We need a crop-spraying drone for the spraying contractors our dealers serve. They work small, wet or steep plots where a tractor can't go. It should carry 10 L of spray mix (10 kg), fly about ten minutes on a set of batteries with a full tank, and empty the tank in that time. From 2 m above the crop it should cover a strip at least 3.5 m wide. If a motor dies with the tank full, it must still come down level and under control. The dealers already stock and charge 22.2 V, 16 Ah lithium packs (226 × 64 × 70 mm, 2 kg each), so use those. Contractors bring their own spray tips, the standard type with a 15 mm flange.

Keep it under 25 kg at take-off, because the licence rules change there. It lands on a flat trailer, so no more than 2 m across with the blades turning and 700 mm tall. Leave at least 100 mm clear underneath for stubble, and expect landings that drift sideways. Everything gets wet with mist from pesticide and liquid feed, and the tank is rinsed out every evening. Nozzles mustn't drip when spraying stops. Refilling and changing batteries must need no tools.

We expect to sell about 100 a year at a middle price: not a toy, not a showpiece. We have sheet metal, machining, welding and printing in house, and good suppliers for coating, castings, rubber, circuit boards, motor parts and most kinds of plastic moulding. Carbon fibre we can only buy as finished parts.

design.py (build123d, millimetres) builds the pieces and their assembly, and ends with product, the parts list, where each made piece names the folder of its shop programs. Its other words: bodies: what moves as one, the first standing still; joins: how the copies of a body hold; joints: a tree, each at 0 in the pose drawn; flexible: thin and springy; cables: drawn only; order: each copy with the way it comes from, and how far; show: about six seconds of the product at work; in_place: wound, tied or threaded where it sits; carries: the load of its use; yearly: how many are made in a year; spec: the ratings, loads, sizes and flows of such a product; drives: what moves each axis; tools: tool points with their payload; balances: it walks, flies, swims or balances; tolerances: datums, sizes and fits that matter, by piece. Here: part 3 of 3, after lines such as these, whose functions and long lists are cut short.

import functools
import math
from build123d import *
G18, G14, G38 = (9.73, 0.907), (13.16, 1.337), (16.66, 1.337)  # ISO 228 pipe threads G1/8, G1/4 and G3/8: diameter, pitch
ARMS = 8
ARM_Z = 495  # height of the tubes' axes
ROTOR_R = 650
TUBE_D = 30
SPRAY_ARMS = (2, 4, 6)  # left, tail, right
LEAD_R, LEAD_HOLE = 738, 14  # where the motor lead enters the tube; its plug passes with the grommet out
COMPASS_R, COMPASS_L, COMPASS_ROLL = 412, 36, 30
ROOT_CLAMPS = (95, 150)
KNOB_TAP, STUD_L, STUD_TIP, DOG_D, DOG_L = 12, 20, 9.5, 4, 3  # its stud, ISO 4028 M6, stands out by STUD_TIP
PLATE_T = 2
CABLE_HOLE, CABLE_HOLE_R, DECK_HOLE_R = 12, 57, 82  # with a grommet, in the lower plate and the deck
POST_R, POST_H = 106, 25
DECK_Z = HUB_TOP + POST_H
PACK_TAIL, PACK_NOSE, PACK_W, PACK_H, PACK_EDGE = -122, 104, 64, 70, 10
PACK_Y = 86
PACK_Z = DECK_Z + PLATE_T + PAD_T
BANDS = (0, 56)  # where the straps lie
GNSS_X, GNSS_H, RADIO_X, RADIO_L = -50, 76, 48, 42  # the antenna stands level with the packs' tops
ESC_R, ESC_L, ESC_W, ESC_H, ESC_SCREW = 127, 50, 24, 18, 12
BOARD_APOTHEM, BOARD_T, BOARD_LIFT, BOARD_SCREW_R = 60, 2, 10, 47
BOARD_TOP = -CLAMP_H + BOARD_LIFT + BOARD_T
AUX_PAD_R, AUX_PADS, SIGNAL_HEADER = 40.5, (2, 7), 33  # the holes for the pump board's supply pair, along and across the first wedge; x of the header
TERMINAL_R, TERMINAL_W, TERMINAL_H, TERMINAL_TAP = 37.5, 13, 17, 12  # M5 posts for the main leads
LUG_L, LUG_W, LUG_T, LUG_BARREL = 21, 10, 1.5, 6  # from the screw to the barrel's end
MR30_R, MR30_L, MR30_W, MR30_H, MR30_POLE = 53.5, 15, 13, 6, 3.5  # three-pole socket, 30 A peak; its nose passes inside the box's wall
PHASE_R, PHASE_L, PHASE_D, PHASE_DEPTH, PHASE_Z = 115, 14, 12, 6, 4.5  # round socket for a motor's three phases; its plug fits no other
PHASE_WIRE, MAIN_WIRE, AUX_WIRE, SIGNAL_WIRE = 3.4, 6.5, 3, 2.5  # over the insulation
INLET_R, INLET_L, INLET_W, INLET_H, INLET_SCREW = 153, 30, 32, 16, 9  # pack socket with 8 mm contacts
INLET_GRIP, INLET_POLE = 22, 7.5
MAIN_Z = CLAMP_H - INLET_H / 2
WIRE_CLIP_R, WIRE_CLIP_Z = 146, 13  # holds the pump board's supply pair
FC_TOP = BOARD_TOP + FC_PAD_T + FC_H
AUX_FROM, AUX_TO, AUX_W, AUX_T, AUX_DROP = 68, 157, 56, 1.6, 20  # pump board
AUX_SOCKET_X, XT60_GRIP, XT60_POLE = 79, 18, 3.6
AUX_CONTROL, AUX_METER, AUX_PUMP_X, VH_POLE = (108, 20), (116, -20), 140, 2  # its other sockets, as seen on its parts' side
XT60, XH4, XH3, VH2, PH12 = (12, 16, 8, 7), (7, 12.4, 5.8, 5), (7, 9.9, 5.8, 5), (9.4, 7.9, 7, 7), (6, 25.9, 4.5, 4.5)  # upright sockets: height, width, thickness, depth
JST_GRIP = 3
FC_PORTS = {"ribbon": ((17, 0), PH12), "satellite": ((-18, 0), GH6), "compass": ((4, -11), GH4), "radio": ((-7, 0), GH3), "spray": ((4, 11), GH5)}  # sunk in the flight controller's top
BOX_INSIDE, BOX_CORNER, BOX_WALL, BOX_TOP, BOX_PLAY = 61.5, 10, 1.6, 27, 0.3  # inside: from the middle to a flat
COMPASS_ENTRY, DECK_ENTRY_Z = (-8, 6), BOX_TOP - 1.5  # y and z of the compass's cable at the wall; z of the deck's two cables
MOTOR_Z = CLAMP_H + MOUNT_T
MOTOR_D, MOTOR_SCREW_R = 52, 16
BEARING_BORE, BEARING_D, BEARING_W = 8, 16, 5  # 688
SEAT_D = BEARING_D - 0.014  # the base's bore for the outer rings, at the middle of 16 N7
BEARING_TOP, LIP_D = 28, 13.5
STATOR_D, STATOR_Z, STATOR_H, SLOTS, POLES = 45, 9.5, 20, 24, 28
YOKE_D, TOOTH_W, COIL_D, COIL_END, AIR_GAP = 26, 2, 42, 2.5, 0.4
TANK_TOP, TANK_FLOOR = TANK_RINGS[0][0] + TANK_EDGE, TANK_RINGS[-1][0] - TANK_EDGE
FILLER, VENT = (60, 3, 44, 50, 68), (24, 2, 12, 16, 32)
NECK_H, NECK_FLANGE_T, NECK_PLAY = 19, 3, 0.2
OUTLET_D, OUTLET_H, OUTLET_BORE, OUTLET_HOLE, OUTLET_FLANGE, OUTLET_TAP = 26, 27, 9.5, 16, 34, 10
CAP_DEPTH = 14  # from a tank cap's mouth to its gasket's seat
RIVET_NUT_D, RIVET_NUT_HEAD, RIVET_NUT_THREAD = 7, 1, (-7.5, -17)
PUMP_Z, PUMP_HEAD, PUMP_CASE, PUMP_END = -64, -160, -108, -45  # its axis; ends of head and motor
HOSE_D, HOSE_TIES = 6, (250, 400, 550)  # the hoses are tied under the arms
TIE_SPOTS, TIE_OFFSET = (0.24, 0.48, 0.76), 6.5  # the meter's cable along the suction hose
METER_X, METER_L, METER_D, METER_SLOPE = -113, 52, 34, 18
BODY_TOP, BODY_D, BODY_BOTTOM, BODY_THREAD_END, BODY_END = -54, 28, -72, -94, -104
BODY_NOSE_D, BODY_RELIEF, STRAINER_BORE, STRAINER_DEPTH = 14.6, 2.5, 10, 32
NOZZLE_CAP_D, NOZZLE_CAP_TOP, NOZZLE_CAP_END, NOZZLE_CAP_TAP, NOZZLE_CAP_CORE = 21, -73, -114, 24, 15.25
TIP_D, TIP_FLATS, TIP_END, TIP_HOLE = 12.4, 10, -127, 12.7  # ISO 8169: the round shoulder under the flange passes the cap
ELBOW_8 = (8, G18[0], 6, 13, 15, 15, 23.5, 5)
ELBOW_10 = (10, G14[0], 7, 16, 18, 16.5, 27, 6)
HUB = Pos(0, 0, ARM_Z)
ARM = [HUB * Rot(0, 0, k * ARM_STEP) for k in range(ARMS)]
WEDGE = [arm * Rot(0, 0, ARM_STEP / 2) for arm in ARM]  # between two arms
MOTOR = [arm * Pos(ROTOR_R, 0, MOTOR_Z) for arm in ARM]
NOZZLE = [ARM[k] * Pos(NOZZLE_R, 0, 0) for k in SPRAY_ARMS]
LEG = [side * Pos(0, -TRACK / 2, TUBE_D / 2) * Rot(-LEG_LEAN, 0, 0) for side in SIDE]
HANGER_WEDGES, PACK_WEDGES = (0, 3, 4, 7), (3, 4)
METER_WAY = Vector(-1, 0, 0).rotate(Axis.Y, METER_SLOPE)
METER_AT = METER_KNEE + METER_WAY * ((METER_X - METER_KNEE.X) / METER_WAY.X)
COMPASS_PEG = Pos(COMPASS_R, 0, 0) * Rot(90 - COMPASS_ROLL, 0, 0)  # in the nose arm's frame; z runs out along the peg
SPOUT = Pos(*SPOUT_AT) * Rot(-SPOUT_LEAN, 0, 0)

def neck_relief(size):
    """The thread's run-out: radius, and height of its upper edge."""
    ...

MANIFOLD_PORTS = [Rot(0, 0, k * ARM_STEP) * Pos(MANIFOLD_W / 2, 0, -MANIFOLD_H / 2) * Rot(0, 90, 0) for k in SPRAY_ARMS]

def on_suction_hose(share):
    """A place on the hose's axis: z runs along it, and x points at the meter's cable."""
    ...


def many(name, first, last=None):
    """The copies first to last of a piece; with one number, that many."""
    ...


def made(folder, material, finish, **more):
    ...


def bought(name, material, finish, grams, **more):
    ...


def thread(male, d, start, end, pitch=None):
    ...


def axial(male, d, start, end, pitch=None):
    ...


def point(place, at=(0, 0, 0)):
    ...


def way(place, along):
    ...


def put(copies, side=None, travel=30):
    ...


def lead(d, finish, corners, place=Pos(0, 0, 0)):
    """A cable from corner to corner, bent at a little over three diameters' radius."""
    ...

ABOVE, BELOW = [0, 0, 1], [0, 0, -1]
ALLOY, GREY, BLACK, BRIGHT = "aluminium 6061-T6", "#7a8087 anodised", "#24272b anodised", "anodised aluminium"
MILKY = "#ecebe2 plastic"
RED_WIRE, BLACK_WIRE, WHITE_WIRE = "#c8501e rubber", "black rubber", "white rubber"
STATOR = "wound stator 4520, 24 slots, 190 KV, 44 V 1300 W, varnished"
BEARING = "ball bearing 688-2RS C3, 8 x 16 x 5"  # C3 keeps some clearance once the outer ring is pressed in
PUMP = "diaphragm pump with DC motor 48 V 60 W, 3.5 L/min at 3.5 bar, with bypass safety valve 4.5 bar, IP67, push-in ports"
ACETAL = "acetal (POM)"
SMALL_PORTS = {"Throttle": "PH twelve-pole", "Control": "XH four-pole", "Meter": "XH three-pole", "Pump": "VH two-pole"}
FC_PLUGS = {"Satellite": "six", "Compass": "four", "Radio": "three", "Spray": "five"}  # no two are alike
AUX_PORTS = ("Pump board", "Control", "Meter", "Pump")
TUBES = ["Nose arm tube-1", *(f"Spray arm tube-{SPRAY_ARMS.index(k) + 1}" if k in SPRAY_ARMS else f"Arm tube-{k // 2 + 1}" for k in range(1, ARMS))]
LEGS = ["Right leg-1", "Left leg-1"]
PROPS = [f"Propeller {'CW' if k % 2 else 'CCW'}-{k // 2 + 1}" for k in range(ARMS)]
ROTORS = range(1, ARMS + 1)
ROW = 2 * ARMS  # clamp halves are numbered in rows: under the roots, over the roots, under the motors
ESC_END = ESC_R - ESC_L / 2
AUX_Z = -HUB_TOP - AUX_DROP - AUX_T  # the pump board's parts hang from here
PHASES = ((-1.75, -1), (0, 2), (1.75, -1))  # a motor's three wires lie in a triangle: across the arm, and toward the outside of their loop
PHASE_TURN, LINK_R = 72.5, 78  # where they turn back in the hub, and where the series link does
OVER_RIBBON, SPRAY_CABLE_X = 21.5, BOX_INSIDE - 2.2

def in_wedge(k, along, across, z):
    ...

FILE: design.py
def motor_steps(n):
    bearing = lambda m: [f"Bearing outer ring-{m}", f"Bearing inner ring-{m}"]
    return [{"group": f"bell {n}", "steps": [put(f"Bell cap-{n}"), put(f"Motor shaft-{n}", ABOVE, 50), put(f"Rotor ring-{n}", BELOW, 45), put(f"Magnet set-{n}", BELOW, 40)]},
            {"group": f"motor {n}", "steps": [
                put(f"Motor base-{n}"), put(bearing(2 * n), BELOW, 35), put([f"Stator core-{n}", f"Stator winding-{n}"], ABOVE),
                put(f"@bell {n}", ABOVE, 45),  # a tubular anvil in the base's open bore backs the upper bearing's inner ring
                put(f"Bearing sleeve-{n}", BELOW), put(bearing(2 * n - 1), BELOW, 10),  # one flat punch on both rings; the base is held by its flange, and the shaft's head is backed
                put(f"Thrust shim-{n}", BELOW, 10), put(f"E-clip-{n}", way(ARM[n - 1], (-1, 0, 0)), 40),
                put(f"Motor plate-{n}", BELOW, 10), put(many("Screw M3x8", 4 * n - 3, 4 * n), BELOW, 15),
                put(many("Tapped clamp half", 2 * n - 1, 2 * n), BELOW, 10), put(many("Screw M3x8", 2 * ROW + 4 * n - 3, 2 * ROW + 4 * n), ABOVE, 50), put(f"Mount pin-{n}", BELOW)]}]


def leg_steps(n):
    place, out, fore, aft = LEG[n - 1], *(way(LEG[n - 1], v) for v in ((0, -1, 0), (1, 0, 0), (-1, 0, 0)))
    return [{"group": f"leg {n}", "steps": [
                put(f"Skid-{n}"), put(f"Skid stub-{n}", way(place, ABOVE)), put(f"Skid plug-{2 * n - 1}", aft, 20), put(f"Skid plug-{2 * n}", fore, 20),
                put(LEGS[n - 1], way(place, ABOVE), 50)]},
            put(many("Leg clamp half", 2 * n - 1, 2 * n), fore, 60), put(many("Leg clamp half", 2 * n + 3, 2 * n + 4), fore, 60),
            *[{"put": many("Leg clamp bolt", 4 * n - 3, 4 * n)[k::2], "path": [[51 * v for v in out], [60 * v for v in side]]} for k, side in enumerate((fore, aft))],
            put(f"@leg {n}", way(place, BELOW), 80), put(f"Leg bolt-{n}", fore, 60), put(f"Lock nut M4-{n}", aft, 15)]


def nozzle_steps(n):
    place = NOZZLE[n - 1]
    return [{"group": f"nozzle {n}", "steps": [
                put(f"Nozzle cap-{n}"), put(f"Spray tip-{n}", ABOVE, 60), put(f"Nozzle seal-{n}", ABOVE, 40), put(f"Strainer-{n}", ABOVE, 40),
                put(f"Nozzle seal-{n + 3}", ABOVE, 40), put(f"Nozzle body-{n}", ABOVE, 40), put(f"Push-in fitting-{n + 3}", way(place, (-1, 0, 0)), 10)]},
            put(f"Nozzle holder-{n}", way(place, (1, 0, 0)), 50), put(f"@nozzle {n}", BELOW), put(f"Screw M3x12-{ROW + 3 + n}", way(place, (0, -1, 0)), 15), put(f"Screw M3x12-{ROW + n}", ABOVE, 20)]


def phase_lead(arm, y, u):
    """From the winding out through the base's notch, clear of the turning ring; down the arm, and back to the speed controller."""
    low, top, z = MOTOR_Z + 2.2, 36 + u, PHASE_Z - u
    return lead(PHASE_WIRE, BLACK_WIRE, [
        (ROTOR_R + COIL_D / 2 - 3, 2 * y, MOTOR_Z + STATOR_Z - COIL_END - PHASE_WIRE / 2), (ROTOR_R + MOTOR_D / 2 + 2, 2 * y, low), (ROTOR_R + 38, 2 * y, low), (ROTOR_R + 58, 2 * y, top),
        (LEAD_R + u, y, top), (LEAD_R + u, y, -2 - u), (COMPASS_R, y + 4, -5 - u), (ROOT_CLAMPS[0] + 20, y - 2.5, z), (PHASE_TURN + y, y - 2.5, z),
        in_wedge(0, PHASE_TURN + y, -y, z), in_wedge(0, PHASE_R - 1.5 * PHASE_L, -y, z)], arm)


def fc_lead(name, z, *corners):
    """A signal cable that comes along at that height and drops on to its plug on the flight controller."""
    x, y = FC_PORTS[name][0]
    return lead(SIGNAL_WIRE, BLACK_WIRE, [*corners, (x, y, z), (x, y, FC_TOP + JST_GRIP)], HUB)


def meter_lead():
    """From the flow meter's sensor up the suction hose, and under the hub to the pump board."""
    beside = lambda share: point(on_suction_hose(share), (TIE_OFFSET, 0, 0))
    sensor, (x, y) = METER_AT + Vector(0, METER_D / 2 + 3, 0), AUX_METER
    start = lead(SIGNAL_WIRE, BLACK_WIRE, [sensor, sensor + Vector(0, 14, 0), beside(0.11), beside(0.15)])
    end = lead(SIGNAL_WIRE, BLACK_WIRE, [beside(0.8), (-205, 8, 408), (-150, 20, 398), (40, 20, 412), (x, -y, 425), (x, -y, ARM_Z + AUX_Z - XH3[0] - JST_GRIP)])
    tied = [["frame", beside(n / 25), way(on_suction_hose(n / 25), ABOVE)] for n in range(5, 20)]
    return {**start, "through": start["through"] + tied + end["through"]}


def pack_leads(k, side):
    """A pack's two leads, looping from its tail to its plug."""
    end, z = INLET_R + INLET_L / 2 + INLET_GRIP, PACK_Z + PACK_H / 2 - 4
    return [lead(MAIN_WIRE, finish, [(PACK_TAIL, side * PACK_Y + pole * 8, z), (-165, side * PACK_Y + pole * 8, z), in_wedge(k, reach, -pole * INLET_POLE, z - 32), in_wedge(k, reach, -pole * INLET_POLE, MAIN_Z - 12),
                               in_wedge(k, end + 8, -pole * INLET_POLE, MAIN_Z), in_wedge(k, end, -pole * INLET_POLE, MAIN_Z)], HUB)
            for pole, finish, reach in ((1, RED_WIRE, 262), (-1, BLACK_WIRE, 248))]


product = {
    "name": "Eight-rotor crop sprayer, 10 L",
    "yearly": 100,
    "pieces": {
        "Lower plate": made("lower_plate", ALLOY, BLACK),
        "Top plate": made("top_plate", ALLOY, BLACK),
        "Battery deck": made("battery_deck", ALLOY, BLACK),
        "Clamp half": made("clamp_half", ALLOY, BRIGHT),
        "Tapped clamp half": made("tapped_clamp_half", ALLOY, BRIGHT),
        "Leg clamp half": made("leg_clamp_half", ALLOY, BRIGHT),
        "Arm tube": made("arm_tube", ALLOY, BLACK),
        "Nose arm tube": made("nose_arm_tube", ALLOY, BLACK),
        "Spray arm tube": made("spray_arm_tube", ALLOY, BLACK),
        "Lock knob": made("lock_knob", ALLOY, GREY, threads=[axial(False, 6, 0, KNOB_TAP)]),
        "Motor plate": made("motor_plate", ALLOY, BLACK),
        "Motor base": made("motor_base", ALLOY, GREY),
        "Bearing sleeve": made("bearing_sleeve", ALLOY, "aluminium"),
        "Rotor ring": made("rotor_ring", "steel C45", "dark grey paint"),
        "Bell cap": made("bell_cap", ALLOY, GREY),
        "Motor shaft": made("motor_shaft", "stainless steel 303", "stainless steel"),
        "Propeller washer": made("propeller_washer", ALLOY, BRIGHT),
        "Leg gusset": made("leg_gusset", ALLOY, BLACK),
        "Right leg": made("leg_tube", ALLOY, "white paint"),
        "Left leg": made("leg_tube", ALLOY, "#30343a paint"),
        "Skid stub": made("skid_stub", ALLOY, "#7d838a paint"),
        "Skid": made("skid", ALLOY, "#3c4248 paint"),
        "Tank": made("tank", "HDPE", MILKY),
        **{name: made(name.lower().replace(" ", "_"), "HDPE", MILKY, threads=[axial(True, size[0], neck_relief(size)[1], NECK_H, size[1])]) for name, size in (("Filler neck", FILLER), ("Vent neck", VENT))},
        "Outlet boss": made("outlet_boss", "HDPE", "#b4b7b3 plastic", threads=[axial(False, G14[0], OUTLET_H - OUTLET_TAP, OUTLET_H, G14[1])]),
        "Nut seat": made("nut_seat", "HDPE", MILKY),
        "Tank hanger": made("tank_hanger", "aluminium 5052-H32", BRIGHT),
        "Pump saddle": made("pump_saddle", ALLOY, BLACK),
        "Saddle cap": made("saddle_cap", ALLOY, BLACK),
        "Filler cap": made("filler_cap", "PP", MILKY, threads=[axial(False, FILLER[0], 0, CAP_DEPTH - 1.5 * FILLER[1], FILLER[1])]),
        "Filler gasket": made("filler_gasket", "rubber EPDM", "black rubber"),
        "Vent gasket": made("vent_gasket", "rubber EPDM", "black rubber"),
        "Manifold": made("manifold", ACETAL, "black plastic"),
        "Nozzle holder": made("nozzle_holder", ALLOY, GREY),
        "Nozzle body": made("nozzle_body", ACETAL, "black plastic", threads=[axial(True, G38[0], BODY_THREAD_END, BODY_BOTTOM - BODY_RELIEF, G38[1])]),
        "Nozzle cap": made("nozzle_cap", ACETAL, "#e8701e plastic", threads=[axial(False, G38[0], NOZZLE_CAP_TOP, NOZZLE_CAP_TOP - NOZZLE_CAP_TAP, G38[1])]),
        "Electronics box": made("electronics_box", "PA12", "#2a2c2f plastic"),
        "Box lid": made("box_lid", "PA12", "#2a2c2f plastic"),
        "Battery pad": made("battery_pad", "rubber EPDM", "black rubber"),
        "Controller pad": made("controller_pad", "foam", "dark grey foam"),
        "Distribution board": made("distribution_board", "FR4", "black plastic"),
        "Pump board": made("pump_board", "FR4", "#14502d plastic"),
        **{f"Propeller {hand}": bought(f"carbon propeller 18 x 7 inch, {hand}, balanced", "carbon fibre", "dark grey plastic", 40) for hand in ("CCW", "CW")},
        "Stator core": bought(STATOR, "electrical steel", "#3f6b52 paint", 111),
        "Stator winding": bought(STATOR, "copper", "copper", 52),
        "Magnet set": bought("28 arc magnets N45SH, 49.6 x 45.8 x 20, on their carrier", "neodymium", "nickel", 34),
        "Bearing outer ring": bought(BEARING, "steel", "steel", 4.2),
        "Bearing inner ring": bought(BEARING, "steel", "steel", 1.5),
        "Thrust shim": bought("shim ring 8 x 10 x 0.5, hardened, stainless", "stainless steel 420", "stainless steel", 0.1),
        "Mount pin": bought("slotted spring pin ISO 8752 3 x 10, heavy duty, stainless", "stainless spring steel 301", "stainless steel", 0.33, flexible=True),
        "E-clip": {"bought": "DIN6799 6", "flexible": True},
        "Speed controller": bought("brushless speed controller 40 A, 12S, potted, IP66", "aluminium", BLACK, 42, threads=[thread(False, 3, (x, 0, 0), (x, 0, 6)) for x in (-ESC_SCREW, ESC_SCREW)]),
        "Motor socket": bought("MR30PW three-pole socket, 30 A", "PA6", "#e6b41e plastic", 2),
        "Motor plug": bought("MR30 three-pole plug, 30 A", "PA6", "#e6b41e plastic", 2),
        "Phase plug": bought("sealed round three-pole plug, 12 mm, 20 A, 40 A peak, IP67", "PA6", "black plastic", 5),
        "Main terminal": bought("board terminal M5, 13 x 13, 25 pins, tinned brass, 250 A", "brass", "tin", 22, threads=[axial(False, 5, TERMINAL_H, TERMINAL_H - TERMINAL_TAP)]),
        "Cable lug": bought("tubular cable lug 10 mm2 M5, tinned copper", "copper", "tin", 3),
        "Flight controller": bought("flight controller with gyroscopes, accelerometers and barometer, 5 V 3 W", "aluminium", BLACK, 48),
        **{f"{name} plug": bought(f"JST GH {poles}-pole plug, latching", "PA6", "white plastic", 0.2) for name, poles in FC_PLUGS.items()},
        "GNSS antenna": bought("satellite receiver on a short mast, 5 V", "ASA", "black plastic", 45, threads=[axial(False, 4, 0, 12)]),
        "Compass": bought("potted three-axis compass for a 30 mm tube, 5 V, IP67", "ASA", "#c9ccc6 plastic", 10),
        "Radio receiver": bought("2.4 GHz radio receiver, 5 V, with serial output and a pulse output that keeps its last command on a lost link", "ABS", "black plastic", 12),
        "Battery pack": bought("lithium polymer battery pack 6S, 22.2 V 16 Ah 15C, with protection and thermistor", "lithium polymer", "#2e3438 plastic", 2000),
        "Battery strap": bought("hook-and-loop battery strap 25 x 400", "fabric", "#565c62 fabric", 9, flexible=True),
        "Pack socket": bought("two-pole panel socket, 8 mm contacts, brass inserts, 110 A, 300 A peak", "PA6", "black plastic", 22, threads=[thread(False, 3, (x, 0, INLET_H), (x, 0, INLET_H - 6)) for x in (-INLET_SCREW, 0)]),
        "Pack plug": bought("two-pole anti-spark plug, 8 mm contacts, 110 A, 300 A peak", "PA6", "black plastic", 20),
        "Pump board socket": bought("XT60 board socket, 30 A", "PA6", "#e8701e plastic", 3),
        "Pump board plug": bought("XT60 plug with sheath, 30 A", "PA6", "#e8701e plastic", 5),
        **{f"{name} {half}": bought(f"JST {kind} {half}", "PA6", "white plastic", 1) for name, kind in SMALL_PORTS.items() for half in ("socket", "plug")},
        "Pump body": bought(PUMP, "PA6-GF30", "black plastic", 260),
        "Pump rotor": bought(PUMP, "steel", "steel", 110),
        "Flow meter": bought("turbine flow meter 0.2 to 6 L/min, 5 V, push-in ports for 10 mm tube", "acetal (POM)", "black plastic", 38),
        "Sump hose": bought("polyurethane hose 10 x 7", "TPU", "#c9c25a plastic", 5, flexible=True, tube=10),
        "Suction hose": bought("polyurethane hose 10 x 7, long", "TPU", "#c9c25a plastic", 19, flexible=True, tube=10),
        "Pressure hose": bought("polyurethane hose 8 x 5.5, 10 bar", "TPU", "#c9c25a plastic", 4, flexible=True, tube=8),
        "Arm hose": bought("polyurethane hose 6 x 4, 10 bar, black", "TPU", "black plastic", 14, flexible=True, tube=HOSE_D),
        "Push-in fitting": bought("push-in fitting G1/8 with seal, 6 mm tube, straight, acetal, 10 bar", ACETAL, "black plastic", 3, threads=[axial(True, G18[0], 0, -ELBOW_8[2], G18[1])]),
        "Manifold elbow": bought("push-in elbow G1/8 with seal, 8 mm tube, swivelling, acetal, 10 bar", ACETAL, "black plastic", 7, threads=[axial(True, G18[0], 0, -ELBOW_8[2], G18[1])]),
        "Outlet elbow": bought("push-in elbow G1/4 with seal, 10 mm tube, swivelling, acetal, 10 bar", ACETAL, "black plastic", 12, threads=[axial(True, G14[0], 0, -ELBOW_10[2], G14[1])]),
        "Filler sieve": bought("filler basket for a 44 mm neck, 30 mesh", "PP", "white plastic", 5),
        "Suction filter": bought("thimble filter for a G1/4 port, 50 mesh", "PP", "white plastic", 1),
        "Strainer": bought("nozzle strainer, 100 mesh, with anti-drip check valve", "PP", "green plastic", 2),
        "Nozzle seal": bought("nozzle gasket 15 x 10.5 x 2", "rubber EPDM", "black rubber", 0.3),
        "Spray tip": bought("flat-fan spray tip 110 degrees, size 01, 0.4 L/min at 3 bar", "acetal (POM)", "#e8701e plastic", 2),
        "Breather cap": bought("tank breather cap M24 x 2 with splash valve", "PP", "#d2b43c plastic", 12, threads=[axial(False, VENT[0], 0, CAP_DEPTH - 1.5 * VENT[1], VENT[1])]),
        "Rivet nut": bought("blind rivet nut M5, closed end, knurled, flat head with seal, sheet 5-7, stainless", "stainless steel 304", "stainless steel", 3.5, threads=[axial(False, 5, *RIVET_NUT_THREAD)]),
        "Grommet": bought("rubber grommet for a 14 mm hole, 14 x 10, 1 mm panel", "rubber", "black rubber", 0.9),
        "Plate grommet": bought("rubber grommet for a 12 mm hole, 12 x 8, 2 mm panel", "rubber", "black rubber", 0.95, flexible=True),
        "Cable tie": bought("cable tie 2.5 x 100, nylon, 80 N", "PA6", "white plastic", 0.2, flexible=True),
        "Hose tie": bought("cable tie 2.5 x 160, nylon, UV-stable, 80 N", "PA6", "black plastic", 0.4, flexible=True),
        "Cable clip": bought("self-adhesive cable clip for two 3 mm wires", "PA6", "black plastic", 1),
        "Knob stud": bought("set screw with dog point, ISO 4028 M6 x 20, stainless", "stainless steel 304", "stainless steel", 3, threads=[axial(True, 6, DOG_L, STUD_L)]),
        "Tube bush": bought("open cable bush for a 28 mm tube bore", "PA6", "black plastic", 2),
        "Skid plug": bought("tube end plug or cap, plug for tube dia. 30 x 1-2.5", "polyethylene", "black plastic", 4),
        "Deck post": bought("aluminium round spacer M4 x 25, threaded, outside 8", "aluminium", "aluminium", 2.6, threads=[axial(False, 4, 0, POST_H)]),

        "Board spacer": bought("aluminium round spacer M3 x 10, threaded, outside 6", "aluminium", "aluminium", 0.6, threads=[axial(False, 3, 0, BOARD_LIFT)]),
        "Pump board spacer": bought("aluminium round spacer M3 x 20, threaded, outside 6", "aluminium", "aluminium", 1.2, threads=[axial(False, 3, 0, AUX_DROP)]),
        "Clinch nut": {"bought": "CLINCH M6"},
        **{name: {"bought": size, "finish": "stainless steel"} for name, size in {
            "Clamp bolt": "ISO4762 M3x50", "Mount screw": "ISO4762 M3x30", "Screw M3x8": "ISO4762 M3x8", "Screw M3x12": "ISO4762 M3x12", "Screw M3x6": "ISO7380 M3x6", "Screw M4x12": "ISO7380 M4x12",
            "Hanger bolt": "ISO7380 M4x16", "Tank screw": "ISO7380 M5x20", "Terminal screw": "ISO7380 M5x10", "Lid screw": "TAPPING 2.9x9.5",
            "Leg clamp bolt": "ISO4762 M4x50", "Leg bolt": "ISO4762 M4x55", "Lock nut M3": "ISO10511 M3", "Lock nut M4": "ISO10511 M4"}.items()},
    },
    "tolerances": {
        "Motor base": {"features": [{"at": [SEAT_D / 2, 0, BEARING_TOP / 2], "size": "JS7", "ra": 0.8}]},
        "Motor shaft": {"features": [{"at": [BEARING_BORE / 2, 0, BEARING_TOP / 2], "size": "h6"}]},
    },
    "bodies": {
        "frame": ["Lower plate-1"],
        **{f"rotor {n}": [PROPS[n - 1], *(f"{name}-{n}" for name in ("Bell cap", "Rotor ring", "Magnet set", "Motor shaft", "Thrust shim", "E-clip", "Propeller washer")),
                          *many("Bearing inner ring", 2 * n - 1, 2 * n), *many("Screw M3x12", 2 * n - 1, 2 * n)] for n in ROTORS},
        "pump rotor": ["Pump rotor-1"],
    },
    # Screws in metal without a lock nut are set with thread locker, the knobs' studs too; the clamps' M3 screws take 0.8 N m, their M4 screws 2 N m
    # Each bell is balanced to G2.5 with epoxy putty inside its ring, once its bonds have cured
    "joins": [
        *[[half, TUBES[n - 1], "clamp"] for n in ROTORS for half in (f"Clamp half-{2 * ROW + 2 * n}", f"Tapped clamp half-{2 * n}")],
        *[[f"Nozzle holder-{n}", TUBES[k], "clamp"] for n, k in enumerate(SPRAY_ARMS, 1)],
        *[[half, "Pump body-1", "clamp"] for half in ("Pump saddle-1", "Saddle cap-1")],
        *[join for n in ROTORS for join in (
            [f"Stator core-{n}", f"Motor base-{n}", "glue"], [f"Magnet set-{n}", f"Rotor ring-{n}", "glue"], [f"Rotor ring-{n}", f"Bell cap-{n}", "glue"],  # heat-cured epoxy
            [f"Motor shaft-{n}", f"Bell cap-{n}", "press"], [f"E-clip-{n}", f"Motor shaft-{n}", "snap"], [f"Clinch nut-{n}", "Top plate-1", "press"],
            [f"Mount pin-{n}", f"Tapped clamp half-{2 * n}", "press"],
            [f"Grommet-{n}", TUBES[n - 1], "snap"], [f"Tube bush-{n}", TUBES[n - 1], "press"], [f"Motor socket-{n}", "Distribution board-1", "solder"])],
        # The outer rings are pressed (N7); the inner rings are a push fit (h6), so that the bell pulls out
        *[[f"Bearing {side} ring-{m}", f"{seat}-{(m + 1) // 2}", "press"] for side, seat in (("outer", "Motor base"), ("inner", "Motor shaft")) for m in range(1, 2 * ARMS + 1)],
        *[join for n in (1, 2) for join in (
            [f"Skid stub-{n}", f"Skid-{n}", "weld"],  # TIG fillet all round
            [f"Skid stub-{n}", LEGS[n - 1], "glue"],  # epoxy, on the bare spigot
            [f"Skid plug-{2 * n - 1}", f"Skid-{n}", "press"], [f"Skid plug-{2 * n}", f"Skid-{n}", "press"],  # their ribs bend over; drawn as fitted
            [f"Main terminal-{n}", "Distribution board-1", "solder"])],
        *[[f"Battery strap-{n}", held, "tie"] for n in range(1, 2 * len(BANDS) + 1) for held in (f"Battery pack-{(n - 1) // len(BANDS) + 1}", "Battery deck-1")],  # closed by hook and loop
        *[[name, TUBES[SPRAY_ARMS[n // len(HOSE_TIES)]], "tie"] for n, name in enumerate(many("Hose tie", len(SPRAY_ARMS) * len(HOSE_TIES)))],
        *[[name, "Suction hose-1", "tie"] for name in many("Cable tie", len(TIE_SPOTS))],
        ["Plate grommet-1", "Lower plate-1", "snap"], *[[name, "Battery deck-1", "snap"] for name in many("Plate grommet", 2, 3)],
        *[[f"Rivet nut-{n}", f"Nut seat-{n}", "crimp"] for n in range(1, 5)],  # each bulges under its seat when it is set; drawn straight
        *[[name, "Tank-1", "weld"] for name in (*many("Filler neck", 2), "Vent neck-1", "Outlet boss-1", *many("Nut seat", 4))],  # spun in until the flange melts
        # A toothed collet holds each hose and an O-ring seals it, until its collar is pressed
        *[[f"Arm hose-{n}", f"Push-in fitting-{m}", "press"] for n in (1, 2, 3) for m in (n, n + 3)],
        *[[tube, port, "press"] for tube, ports in {"Sump hose-1": ("Outlet elbow-1", "Flow meter-1"), "Suction hose-1": ("Flow meter-1", "Pump body-1"),
                                                    "Pressure hose-1": ("Pump body-1", "Manifold elbow-1")}.items() for port in ports],
        *[[f"{name} socket-1", "Distribution board-1" if name == "Throttle" else "Pump board-1", "solder"] for name in ("Pump board", *SMALL_PORTS)],
        # Plugs are held by their sprung contacts or a latch, and pull out by hand
        *[[f"{name}-{n}", f"{port}-{n}", "press"] for n in ROTORS for name, port in (("Motor plug", "Motor socket"), ("Phase plug", "Speed controller"))],
        *[[name, "Flight controller-1", "press"] for name in ("Throttle plug-2", *(f"{name} plug-1" for name in FC_PLUGS))],
        *[[f"Pack plug-{n}", f"Pack socket-{n}", "press"] for n in (1, 2)],
        *[[f"{name} plug-1", f"{name} socket-1", "press"] for name in ("Pump board", *SMALL_PORTS)],
        # Adhesive tape
        *[[name, "Battery deck-1", "glue"] for name in ("Radio receiver-1", *many("Battery pad", 2))],
        ["Controller pad-1", "Distribution board-1", "glue"], ["Flight controller-1", "Controller pad-1", "glue"], ["Cable clip-1", "Top plate-1", "glue"],
        ["Compass-1", TUBES[0], "glue"],
    ],
    "joints": [
        *[{"name": f"rotor {n}", "type": "hinge", "on": "frame", "moves": f"rotor {n}", "at": point(MOTOR[n - 1]), "axis": ABOVE} for n in ROTORS],
        {"name": "pump", "type": "hinge", "on": "frame", "moves": "pump rotor", "at": point(HUB, (PUMP_CASE, 0, PUMP_Z)), "axis": [1, 0, 0]},
    ],
    # Direct drives. 190 KV gives 0.05 N m an ampere: 0.83 N m at 16.6 A, 1.5 at 30 A.
    # Hover at 25 kg takes 5200 rpm and 0.7 N m, 0.76 when it leans 15 degrees into the wind; 7300 rpm takes 1.4 N m and lifts 60 N a rotor, twice the weight in all
    "drives": [
        *[{"joint": f"rotor {n}", "by": [f"Stator core-{n}", f"Magnet set-{n}"], "rated": 0.83, "peak": 1.5, "speed": 7300 * 6} for n in ROTORS],
        {"joint": "pump", "by": ["Pump body-1", "Pump rotor-1"], "rated": 0.15, "peak": 0.3, "speed": 3000 * 6},
    ],
    "tools": [{"on": "Tank-1", "at": [0, 0, 280], "payload_kg": 10}],
    "balances": True,  # it flies
    # Main rail: two 6S packs in series, 44.4 V, 80 A in hover, 220 A peak; 8 AWG leads and 8 mm plugs, then lugs on the distribution board's two M5 posts.
    #   Each pack has its own protection; the main rail still lacks the fuse that must go in beside each pack's socket.
    #   Each rotor: MR30 socket (plus, minus, throttle; 27 A peak) to its 40 A speed controller, then a round plug and three 2.5 mm2 silicone wires
    #   through the arm to the winding (14 A in hover, 30 A peak). No brakes or encoders.
    # Avionics rail: 5 V, 1.5 A, from a fuse and a step-down converter of its own on the distribution board. A ribbon takes it to the flight controller
    #   and brings back the eight throttle signals; the controller feeds compass and satellite receiver, each by its own cable.
    #   The radio receiver's cable takes ground and data to the controller. Its 5 V and stop wires branch off in the box, and their contacts snap into
    #   the two free poles of the throttle plug on the distribution board.
    # Spray rail: a pair from a 7 A fuse on the distribution board to the pump board's XT60 socket and 5 A fuse. Its MOSFET switches the 48 V pump, 1.4 A,
    #   and its converter makes 5 V for the flow meter alone. Only ground and two signals, each through a resistor, run between it and the flight controller.
    # Stop: the radio's disarm switch stops all drives; pulling either pack plug opens the main rail.
    #   A second switch works through the stop wire: a decoder and gate on the distribution board cut all eight throttle signals. Without pulses the gate stays as it is, and it starts open.
    "cables": [
        *[phase_lead(arm, *wire) for arm in ARM for wire in PHASES],
        *[lead(d, finish, [(MR30_R + 1.5 * MR30_L, y, BOARD_TOP + MR30_H / 2), (MR30_R + 1.5 * MR30_L + 6, y, BOARD_TOP + MR30_H / 2), (ESC_END - 6, y, -14), (ESC_END, y, -14)], wedge)
          for wedge in WEDGE for d, finish, y in ((2.8, RED_WIRE, -MR30_POLE), (2.8, BLACK_WIRE, 0), (1.2, WHITE_WIRE, MR30_POLE))],
        *pack_leads(PACK_WEDGES[0], 1), *pack_leads(PACK_WEDGES[1], -1),
        *[lead(MAIN_WIRE, finish, [(INLET_R - INLET_L / 2, y, MAIN_Z), (LINK_R + 10, y, MAIN_Z), (LINK_R - 4, 0, MAIN_Z), (TERMINAL_R + LUG_L, 0, MAIN_Z)], WEDGE[k])
          for k, y, finish in zip(PACK_WEDGES, (-INLET_POLE, INLET_POLE), (RED_WIRE, BLACK_WIRE))],
        lead(MAIN_WIRE, BLACK_WIRE, [in_wedge(k, r, side * INLET_POLE, MAIN_Z) for k, side, r in zip((3, 3, 4, 4), (1, 1, -1, -1), (INLET_R - INLET_L / 2, LINK_R, LINK_R, INLET_R - INLET_L / 2))], HUB),  # series link
        *[lead(AUX_WIRE, finish, [in_wedge(0, AUX_PAD_R, y, BOARD_TOP), in_wedge(0, AUX_PAD_R, y, WIRE_CLIP_Z), *(in_wedge(0, r, (sum(AUX_PADS) + side * (AUX_WIRE + 0.2)) / 2, WIRE_CLIP_Z) for r in (BOX_INSIDE, LINK_R)),
                                  in_wedge(0, ESC_R, 2 * side, WIRE_CLIP_Z), in_wedge(0, 190, 2 * side, WIRE_CLIP_Z), in_wedge(0, 262 + 3 * side, 2 * side, -22), in_wedge(0, 245 + 3 * side, 2 * side, -72 - 3 * side),
                                  (185, 12 + 4 * side, -92 - 2 * side), (AUX_SOCKET_X, XT60_POLE * side, -92), (AUX_SOCKET_X, XT60_POLE * side, AUX_Z - XT60[0] - XT60_GRIP)], HUB)
          for side, y, finish in zip((-1, 1), AUX_PADS, (BLACK_WIRE, RED_WIRE))],
        lead(1.2, "grey rubber", [(*FC_PORTS["ribbon"][0], FC_TOP + JST_GRIP), (*FC_PORTS["ribbon"][0], FC_TOP + 8), (SIGNAL_HEADER, 0, FC_TOP + 8), (SIGNAL_HEADER, 0, BOARD_TOP + PH12[0] + JST_GRIP)], HUB),
        fc_lead("spray", OVER_RIBBON, (AUX_CONTROL[0], -AUX_CONTROL[1], AUX_Z - XH4[0] - JST_GRIP), (AUX_CONTROL[0], -AUX_CONTROL[1], -66), (82, -26, -66), (62, -14, -52), (SPRAY_CABLE_X, 0, -32), (SPRAY_CABLE_X, 0, OVER_RIBBON)),
        fc_lead("compass", OVER_RIBBON, *(point(COMPASS_PEG, (0, 0, z)) for z in (TUBE_D / 2 - 3, 3)), (COMPASS_R - 60, *COMPASS_ENTRY), (52, *COMPASS_ENTRY), (40, -18, 10), (24, -18, OVER_RIBBON)),
        fc_lead("satellite", DECK_ENTRY_Z, *((x, 0, DECK_Z + PLATE_T + GNSS_H - drop) for x, drop in ((GNSS_X - 20, 15), (GNSS_X - 20, 30), (-DECK_HOLE_R, 50))), (-DECK_HOLE_R, 0, DECK_ENTRY_Z)),
        fc_lead("radio", DECK_ENTRY_Z, (RADIO_X + RADIO_L / 2, 0, DECK_Z + 10), (DECK_HOLE_R, 0, DECK_Z + 10), (DECK_HOLE_R, 0, DECK_ENTRY_Z)),
        *[lead(1.2, finish, [(52, 0, DECK_ENTRY_Z), (SIGNAL_HEADER, y, DECK_ENTRY_Z), (SIGNAL_HEADER, y, BOARD_TOP + PH12[0] + JST_GRIP)], HUB)
          for y, finish in ((-9, RED_WIRE), (-11, WHITE_WIRE))],  # the receiver's supply and stop wires, out of its cable's jacket
        *[lead(2, finish, [(PUMP_END, y, PUMP_Z), (PUMP_END + 10, y, PUMP_Z), (-15, y - 10, PUMP_Z - 4), (60, y - 4, PUMP_Z - 4), (AUX_PUMP_X, pole, PUMP_Z - 4), (AUX_PUMP_X, pole, AUX_Z - VH2[0] - JST_GRIP)], HUB)
          for y, pole, finish in ((-10, VH_POLE, RED_WIRE), (-15, -VH_POLE, BLACK_WIRE))],
        meter_lead(),
    ],
    "order": [
        # The hub is built on its top plate: the bolts stand in it as pilots for clamps and lower plate, and each knob's stud places its arm
        put("Top plate-1"), put(many("Clinch nut", ARMS), BELOW, 10), put(many("Deck post", 4), ABOVE, 10), put(many("Screw M4x12", 4), BELOW, 15),
        put([*many("Pack socket", 2), "Cable clip-1"], BELOW, 10), put(many("Screw M3x6", 29, 32), ABOVE, 10),
        *[step for n in ROTORS for step in ({"group": f"knob {n}", "steps": [put(f"Lock knob-{n}"), put(f"Knob stud-{n}", BELOW, 15)]}, put(f"@knob {n}", ABOVE, 15))],
        put(many("Clamp bolt", 4 * ARMS), ABOVE, 55), put(many("Clamp half", ROW + 1, 2 * ROW), BELOW, 55),
        *[{"group": f"arm {n}", "steps": [put(TUBES[n - 1]), put(f"Tube bush-{n}", way(ARM[n - 1], (-1, 0, 0)), 20)]} for n in ROTORS],
        *[put(f"@arm {n}", BELOW, 50) for n in ROTORS], put(many("Clamp half", ROW), BELOW, 35), put("Compass-1", way(ARM[0] * COMPASS_PEG, ABOVE), 15),
        {"group": "manifold", "steps": [put("Manifold-1"), *[put(f"Push-in fitting-{n}", way(port, ABOVE), 10) for n, port in enumerate(MANIFOLD_PORTS, 1)], put("Manifold elbow-1", BELOW, 10)]},
        {"group": "distribution board", "steps": [put("Distribution board-1"), put([*many("Motor socket", ARMS), *many("Main terminal", 2), "Throttle socket-1"], ABOVE, 10),
                                                  put("Controller pad-1", ABOVE, 10), put("Flight controller-1", ABOVE, 10), put(many("Throttle plug", 2), ABOVE, 10)]},
        {"group": "lower plate", "steps": [
            put("Lower plate-1"), put(many("Tank hanger", 4), BELOW), put(many("Hanger bolt", 8), ABOVE, 20),
            *[{"put": many("Lock nut M4", 3 + 2 * n, 4 + 2 * n), "path": [[0, 0, -12], way(WEDGE[k], (50, 0, 0))]} for n, k in enumerate(HANGER_WEDGES)],
            put([*many("Speed controller", ARMS), *many("Board spacer", 4), "Plate grommet-1"], ABOVE), put(many("Screw M3x6", 20), BELOW, 10),
            put("Electronics box-1", ABOVE), put("@manifold", BELOW), put(many("Screw M3x12", ROW + 7, ROW + 8), ABOVE, 60),
            put("@distribution board", ABOVE, 45), put(many("Screw M3x6", 21, 24), ABOVE, 45),
            *[{"put": [f"Motor plug-{n}"], "path": [way(wedge, (15, 0, 0)), [0, 0, 40]]} for n, wedge in enumerate(WEDGE, 1)]]},
        put("@lower plate", BELOW, 60), put(many("Leg gusset", 4), BELOW, 110), put("Pump saddle-1", BELOW, 50),
        put(many("Lock nut M3", 2 * ARMS + 2), BELOW, 10), put(many("Pump board spacer", 4), BELOW, 10),
        put(["Pump body-1", "Pump rotor-1"], BELOW, 110), put("Saddle cap-1", BELOW), put(many("Mount screw", 2 * ROW + 1, 2 * ROW + 2), BELOW, 35),
        {"group": "pump board", "steps": [put("Pump board-1"), put([f"{name} socket-1" for name in AUX_PORTS], BELOW, 10)]},
        put("@pump board", BELOW, 80), put(many("Screw M3x6", 25, 28), BELOW, 10), put([f"{name} plug-1" for name in AUX_PORTS], BELOW, 15),
        *[step for n in (1, 2, 3) for step in nozzle_steps(n)],
        *[step for n in ROTORS for step in motor_steps(n)],
        *[put(f"@motor {n}", ABOVE) for n in ROTORS], put(many("Clamp half", 2 * ROW + 1, 3 * ROW), BELOW), put(many("Mount screw", 2 * ROW), BELOW, 35),
        put(many("Grommet", ARMS), ABOVE, 15),
        *[{"put": [f"Phase plug-{n}"], "path": [way(wedge, (-PHASE_DEPTH - 1, 0, 0)), [0, 0, 30]]} for n, wedge in enumerate(WEDGE, 1)],  # each lead is drawn through its arm, and plugged in through the top plate
        put(many("Cable lug", 2), ABOVE), put(many("Terminal screw", 2), ABOVE), put([f"{name} plug-1" for name in FC_PLUGS], ABOVE), put("Box lid-1", ABOVE), put(many("Lid screw", 4), ABOVE, 15),
        {"put": many("Arm hose", 3) + ["Pressure hose-1"], "in_place": "threaded"},  # both ends of each are pushed home in plain view
        {"put": many("Hose tie", len(SPRAY_ARMS) * len(HOSE_TIES)), "in_place": "tied"},
        {"group": "tank", "steps": [
            put("Tank-1"), put(["Filler neck-2", "Vent neck-1", *many("Nut seat", 4)], ABOVE, 10), put("Outlet boss-1", BELOW, 10), put(many("Rivet nut", 4), ABOVE, 25),
            *[put(f"{name}-1", way(SPOUT, ABOVE), 50) for name in ("Filler neck", "Filler sieve", "Filler gasket", "Filler cap")],
            put(["Filler gasket-2", "Vent gasket-1"], ABOVE, 10), put(["Filler cap-2", "Breather cap-1"], ABOVE, 20), put("Suction filter-1", BELOW, 70), put("Outlet elbow-1", BELOW, 15)]},
        put("@tank", BELOW, 60), put(many("Tank screw", 4), ABOVE, 25),
        {"put": ["Sump hose-1"], "in_place": "threaded"}, put("Flow meter-1", list(METER_WAY), 20), {"put": ["Suction hose-1"], "in_place": "threaded"},  # bent into place and pushed home
        {"put": many("Cable tie", len(TIE_SPOTS)), "in_place": "tied"},
        *leg_steps(1), *leg_steps(2),
        {"group": "deck", "steps": [put("Battery deck-1"), put(["GNSS antenna-1", "Radio receiver-1", *many("Plate grommet", 2, 3), *many("Battery pad", 2)], ABOVE, 10), put("Screw M4x12-9", BELOW, 15)]},
        put("@deck", ABOVE), put(many("Screw M4x12", 5, 8), ABOVE, 15),
        put(PROPS, ABOVE, 20), put(many("Propeller washer", ARMS), ABOVE, 10), put(many("Screw M3x12", 2 * ARMS), ABOVE, 15),
        put(many("Battery pack", 2), ABOVE), {"put": many("Battery strap", 2 * len(BANDS)), "in_place": "tied"},
        *[put(f"Pack plug-{n}", way(WEDGE[k], (1, 0, 0)), 20) for n, k in enumerate(PACK_WEDGES, 1)],
    ],
    "show": [
        {"move": {f"rotor {n}": 360 * (1 if n % 2 else -1) for n in ROTORS}, "seconds": 2},
        {"move": {**{f"rotor {n}": 2160 * (1 if n % 2 else -1) for n in ROTORS}, "pump": 1080}, "seconds": 4, "steady": True},
    ],
    "carries": [{"on": ["Tank-1"], "newtons": 100}],
    "spec": {
        "grams": 14000,
        "volts": 44.4, "watts": 3500, "run_hours": 0.17,
        "loads": [*[{"on": f"Bell cap-{n}", "newtons": 60, "way": ABOVE} for n in (1, 2)], {"in": "Manifold-1", "bar": 4.5}],
        # Three tips pass 1.2 L/min at 3 bar, and empty the tank in 8 minutes
        "flows": [{"of": "water", "bar": 3, "in": [0, 0, TANK_FLOOR - 3], "out": point(place, (0, 0, TIP_END + 8)), "bore": 2.5} for place in NOZZLE],
    },
}
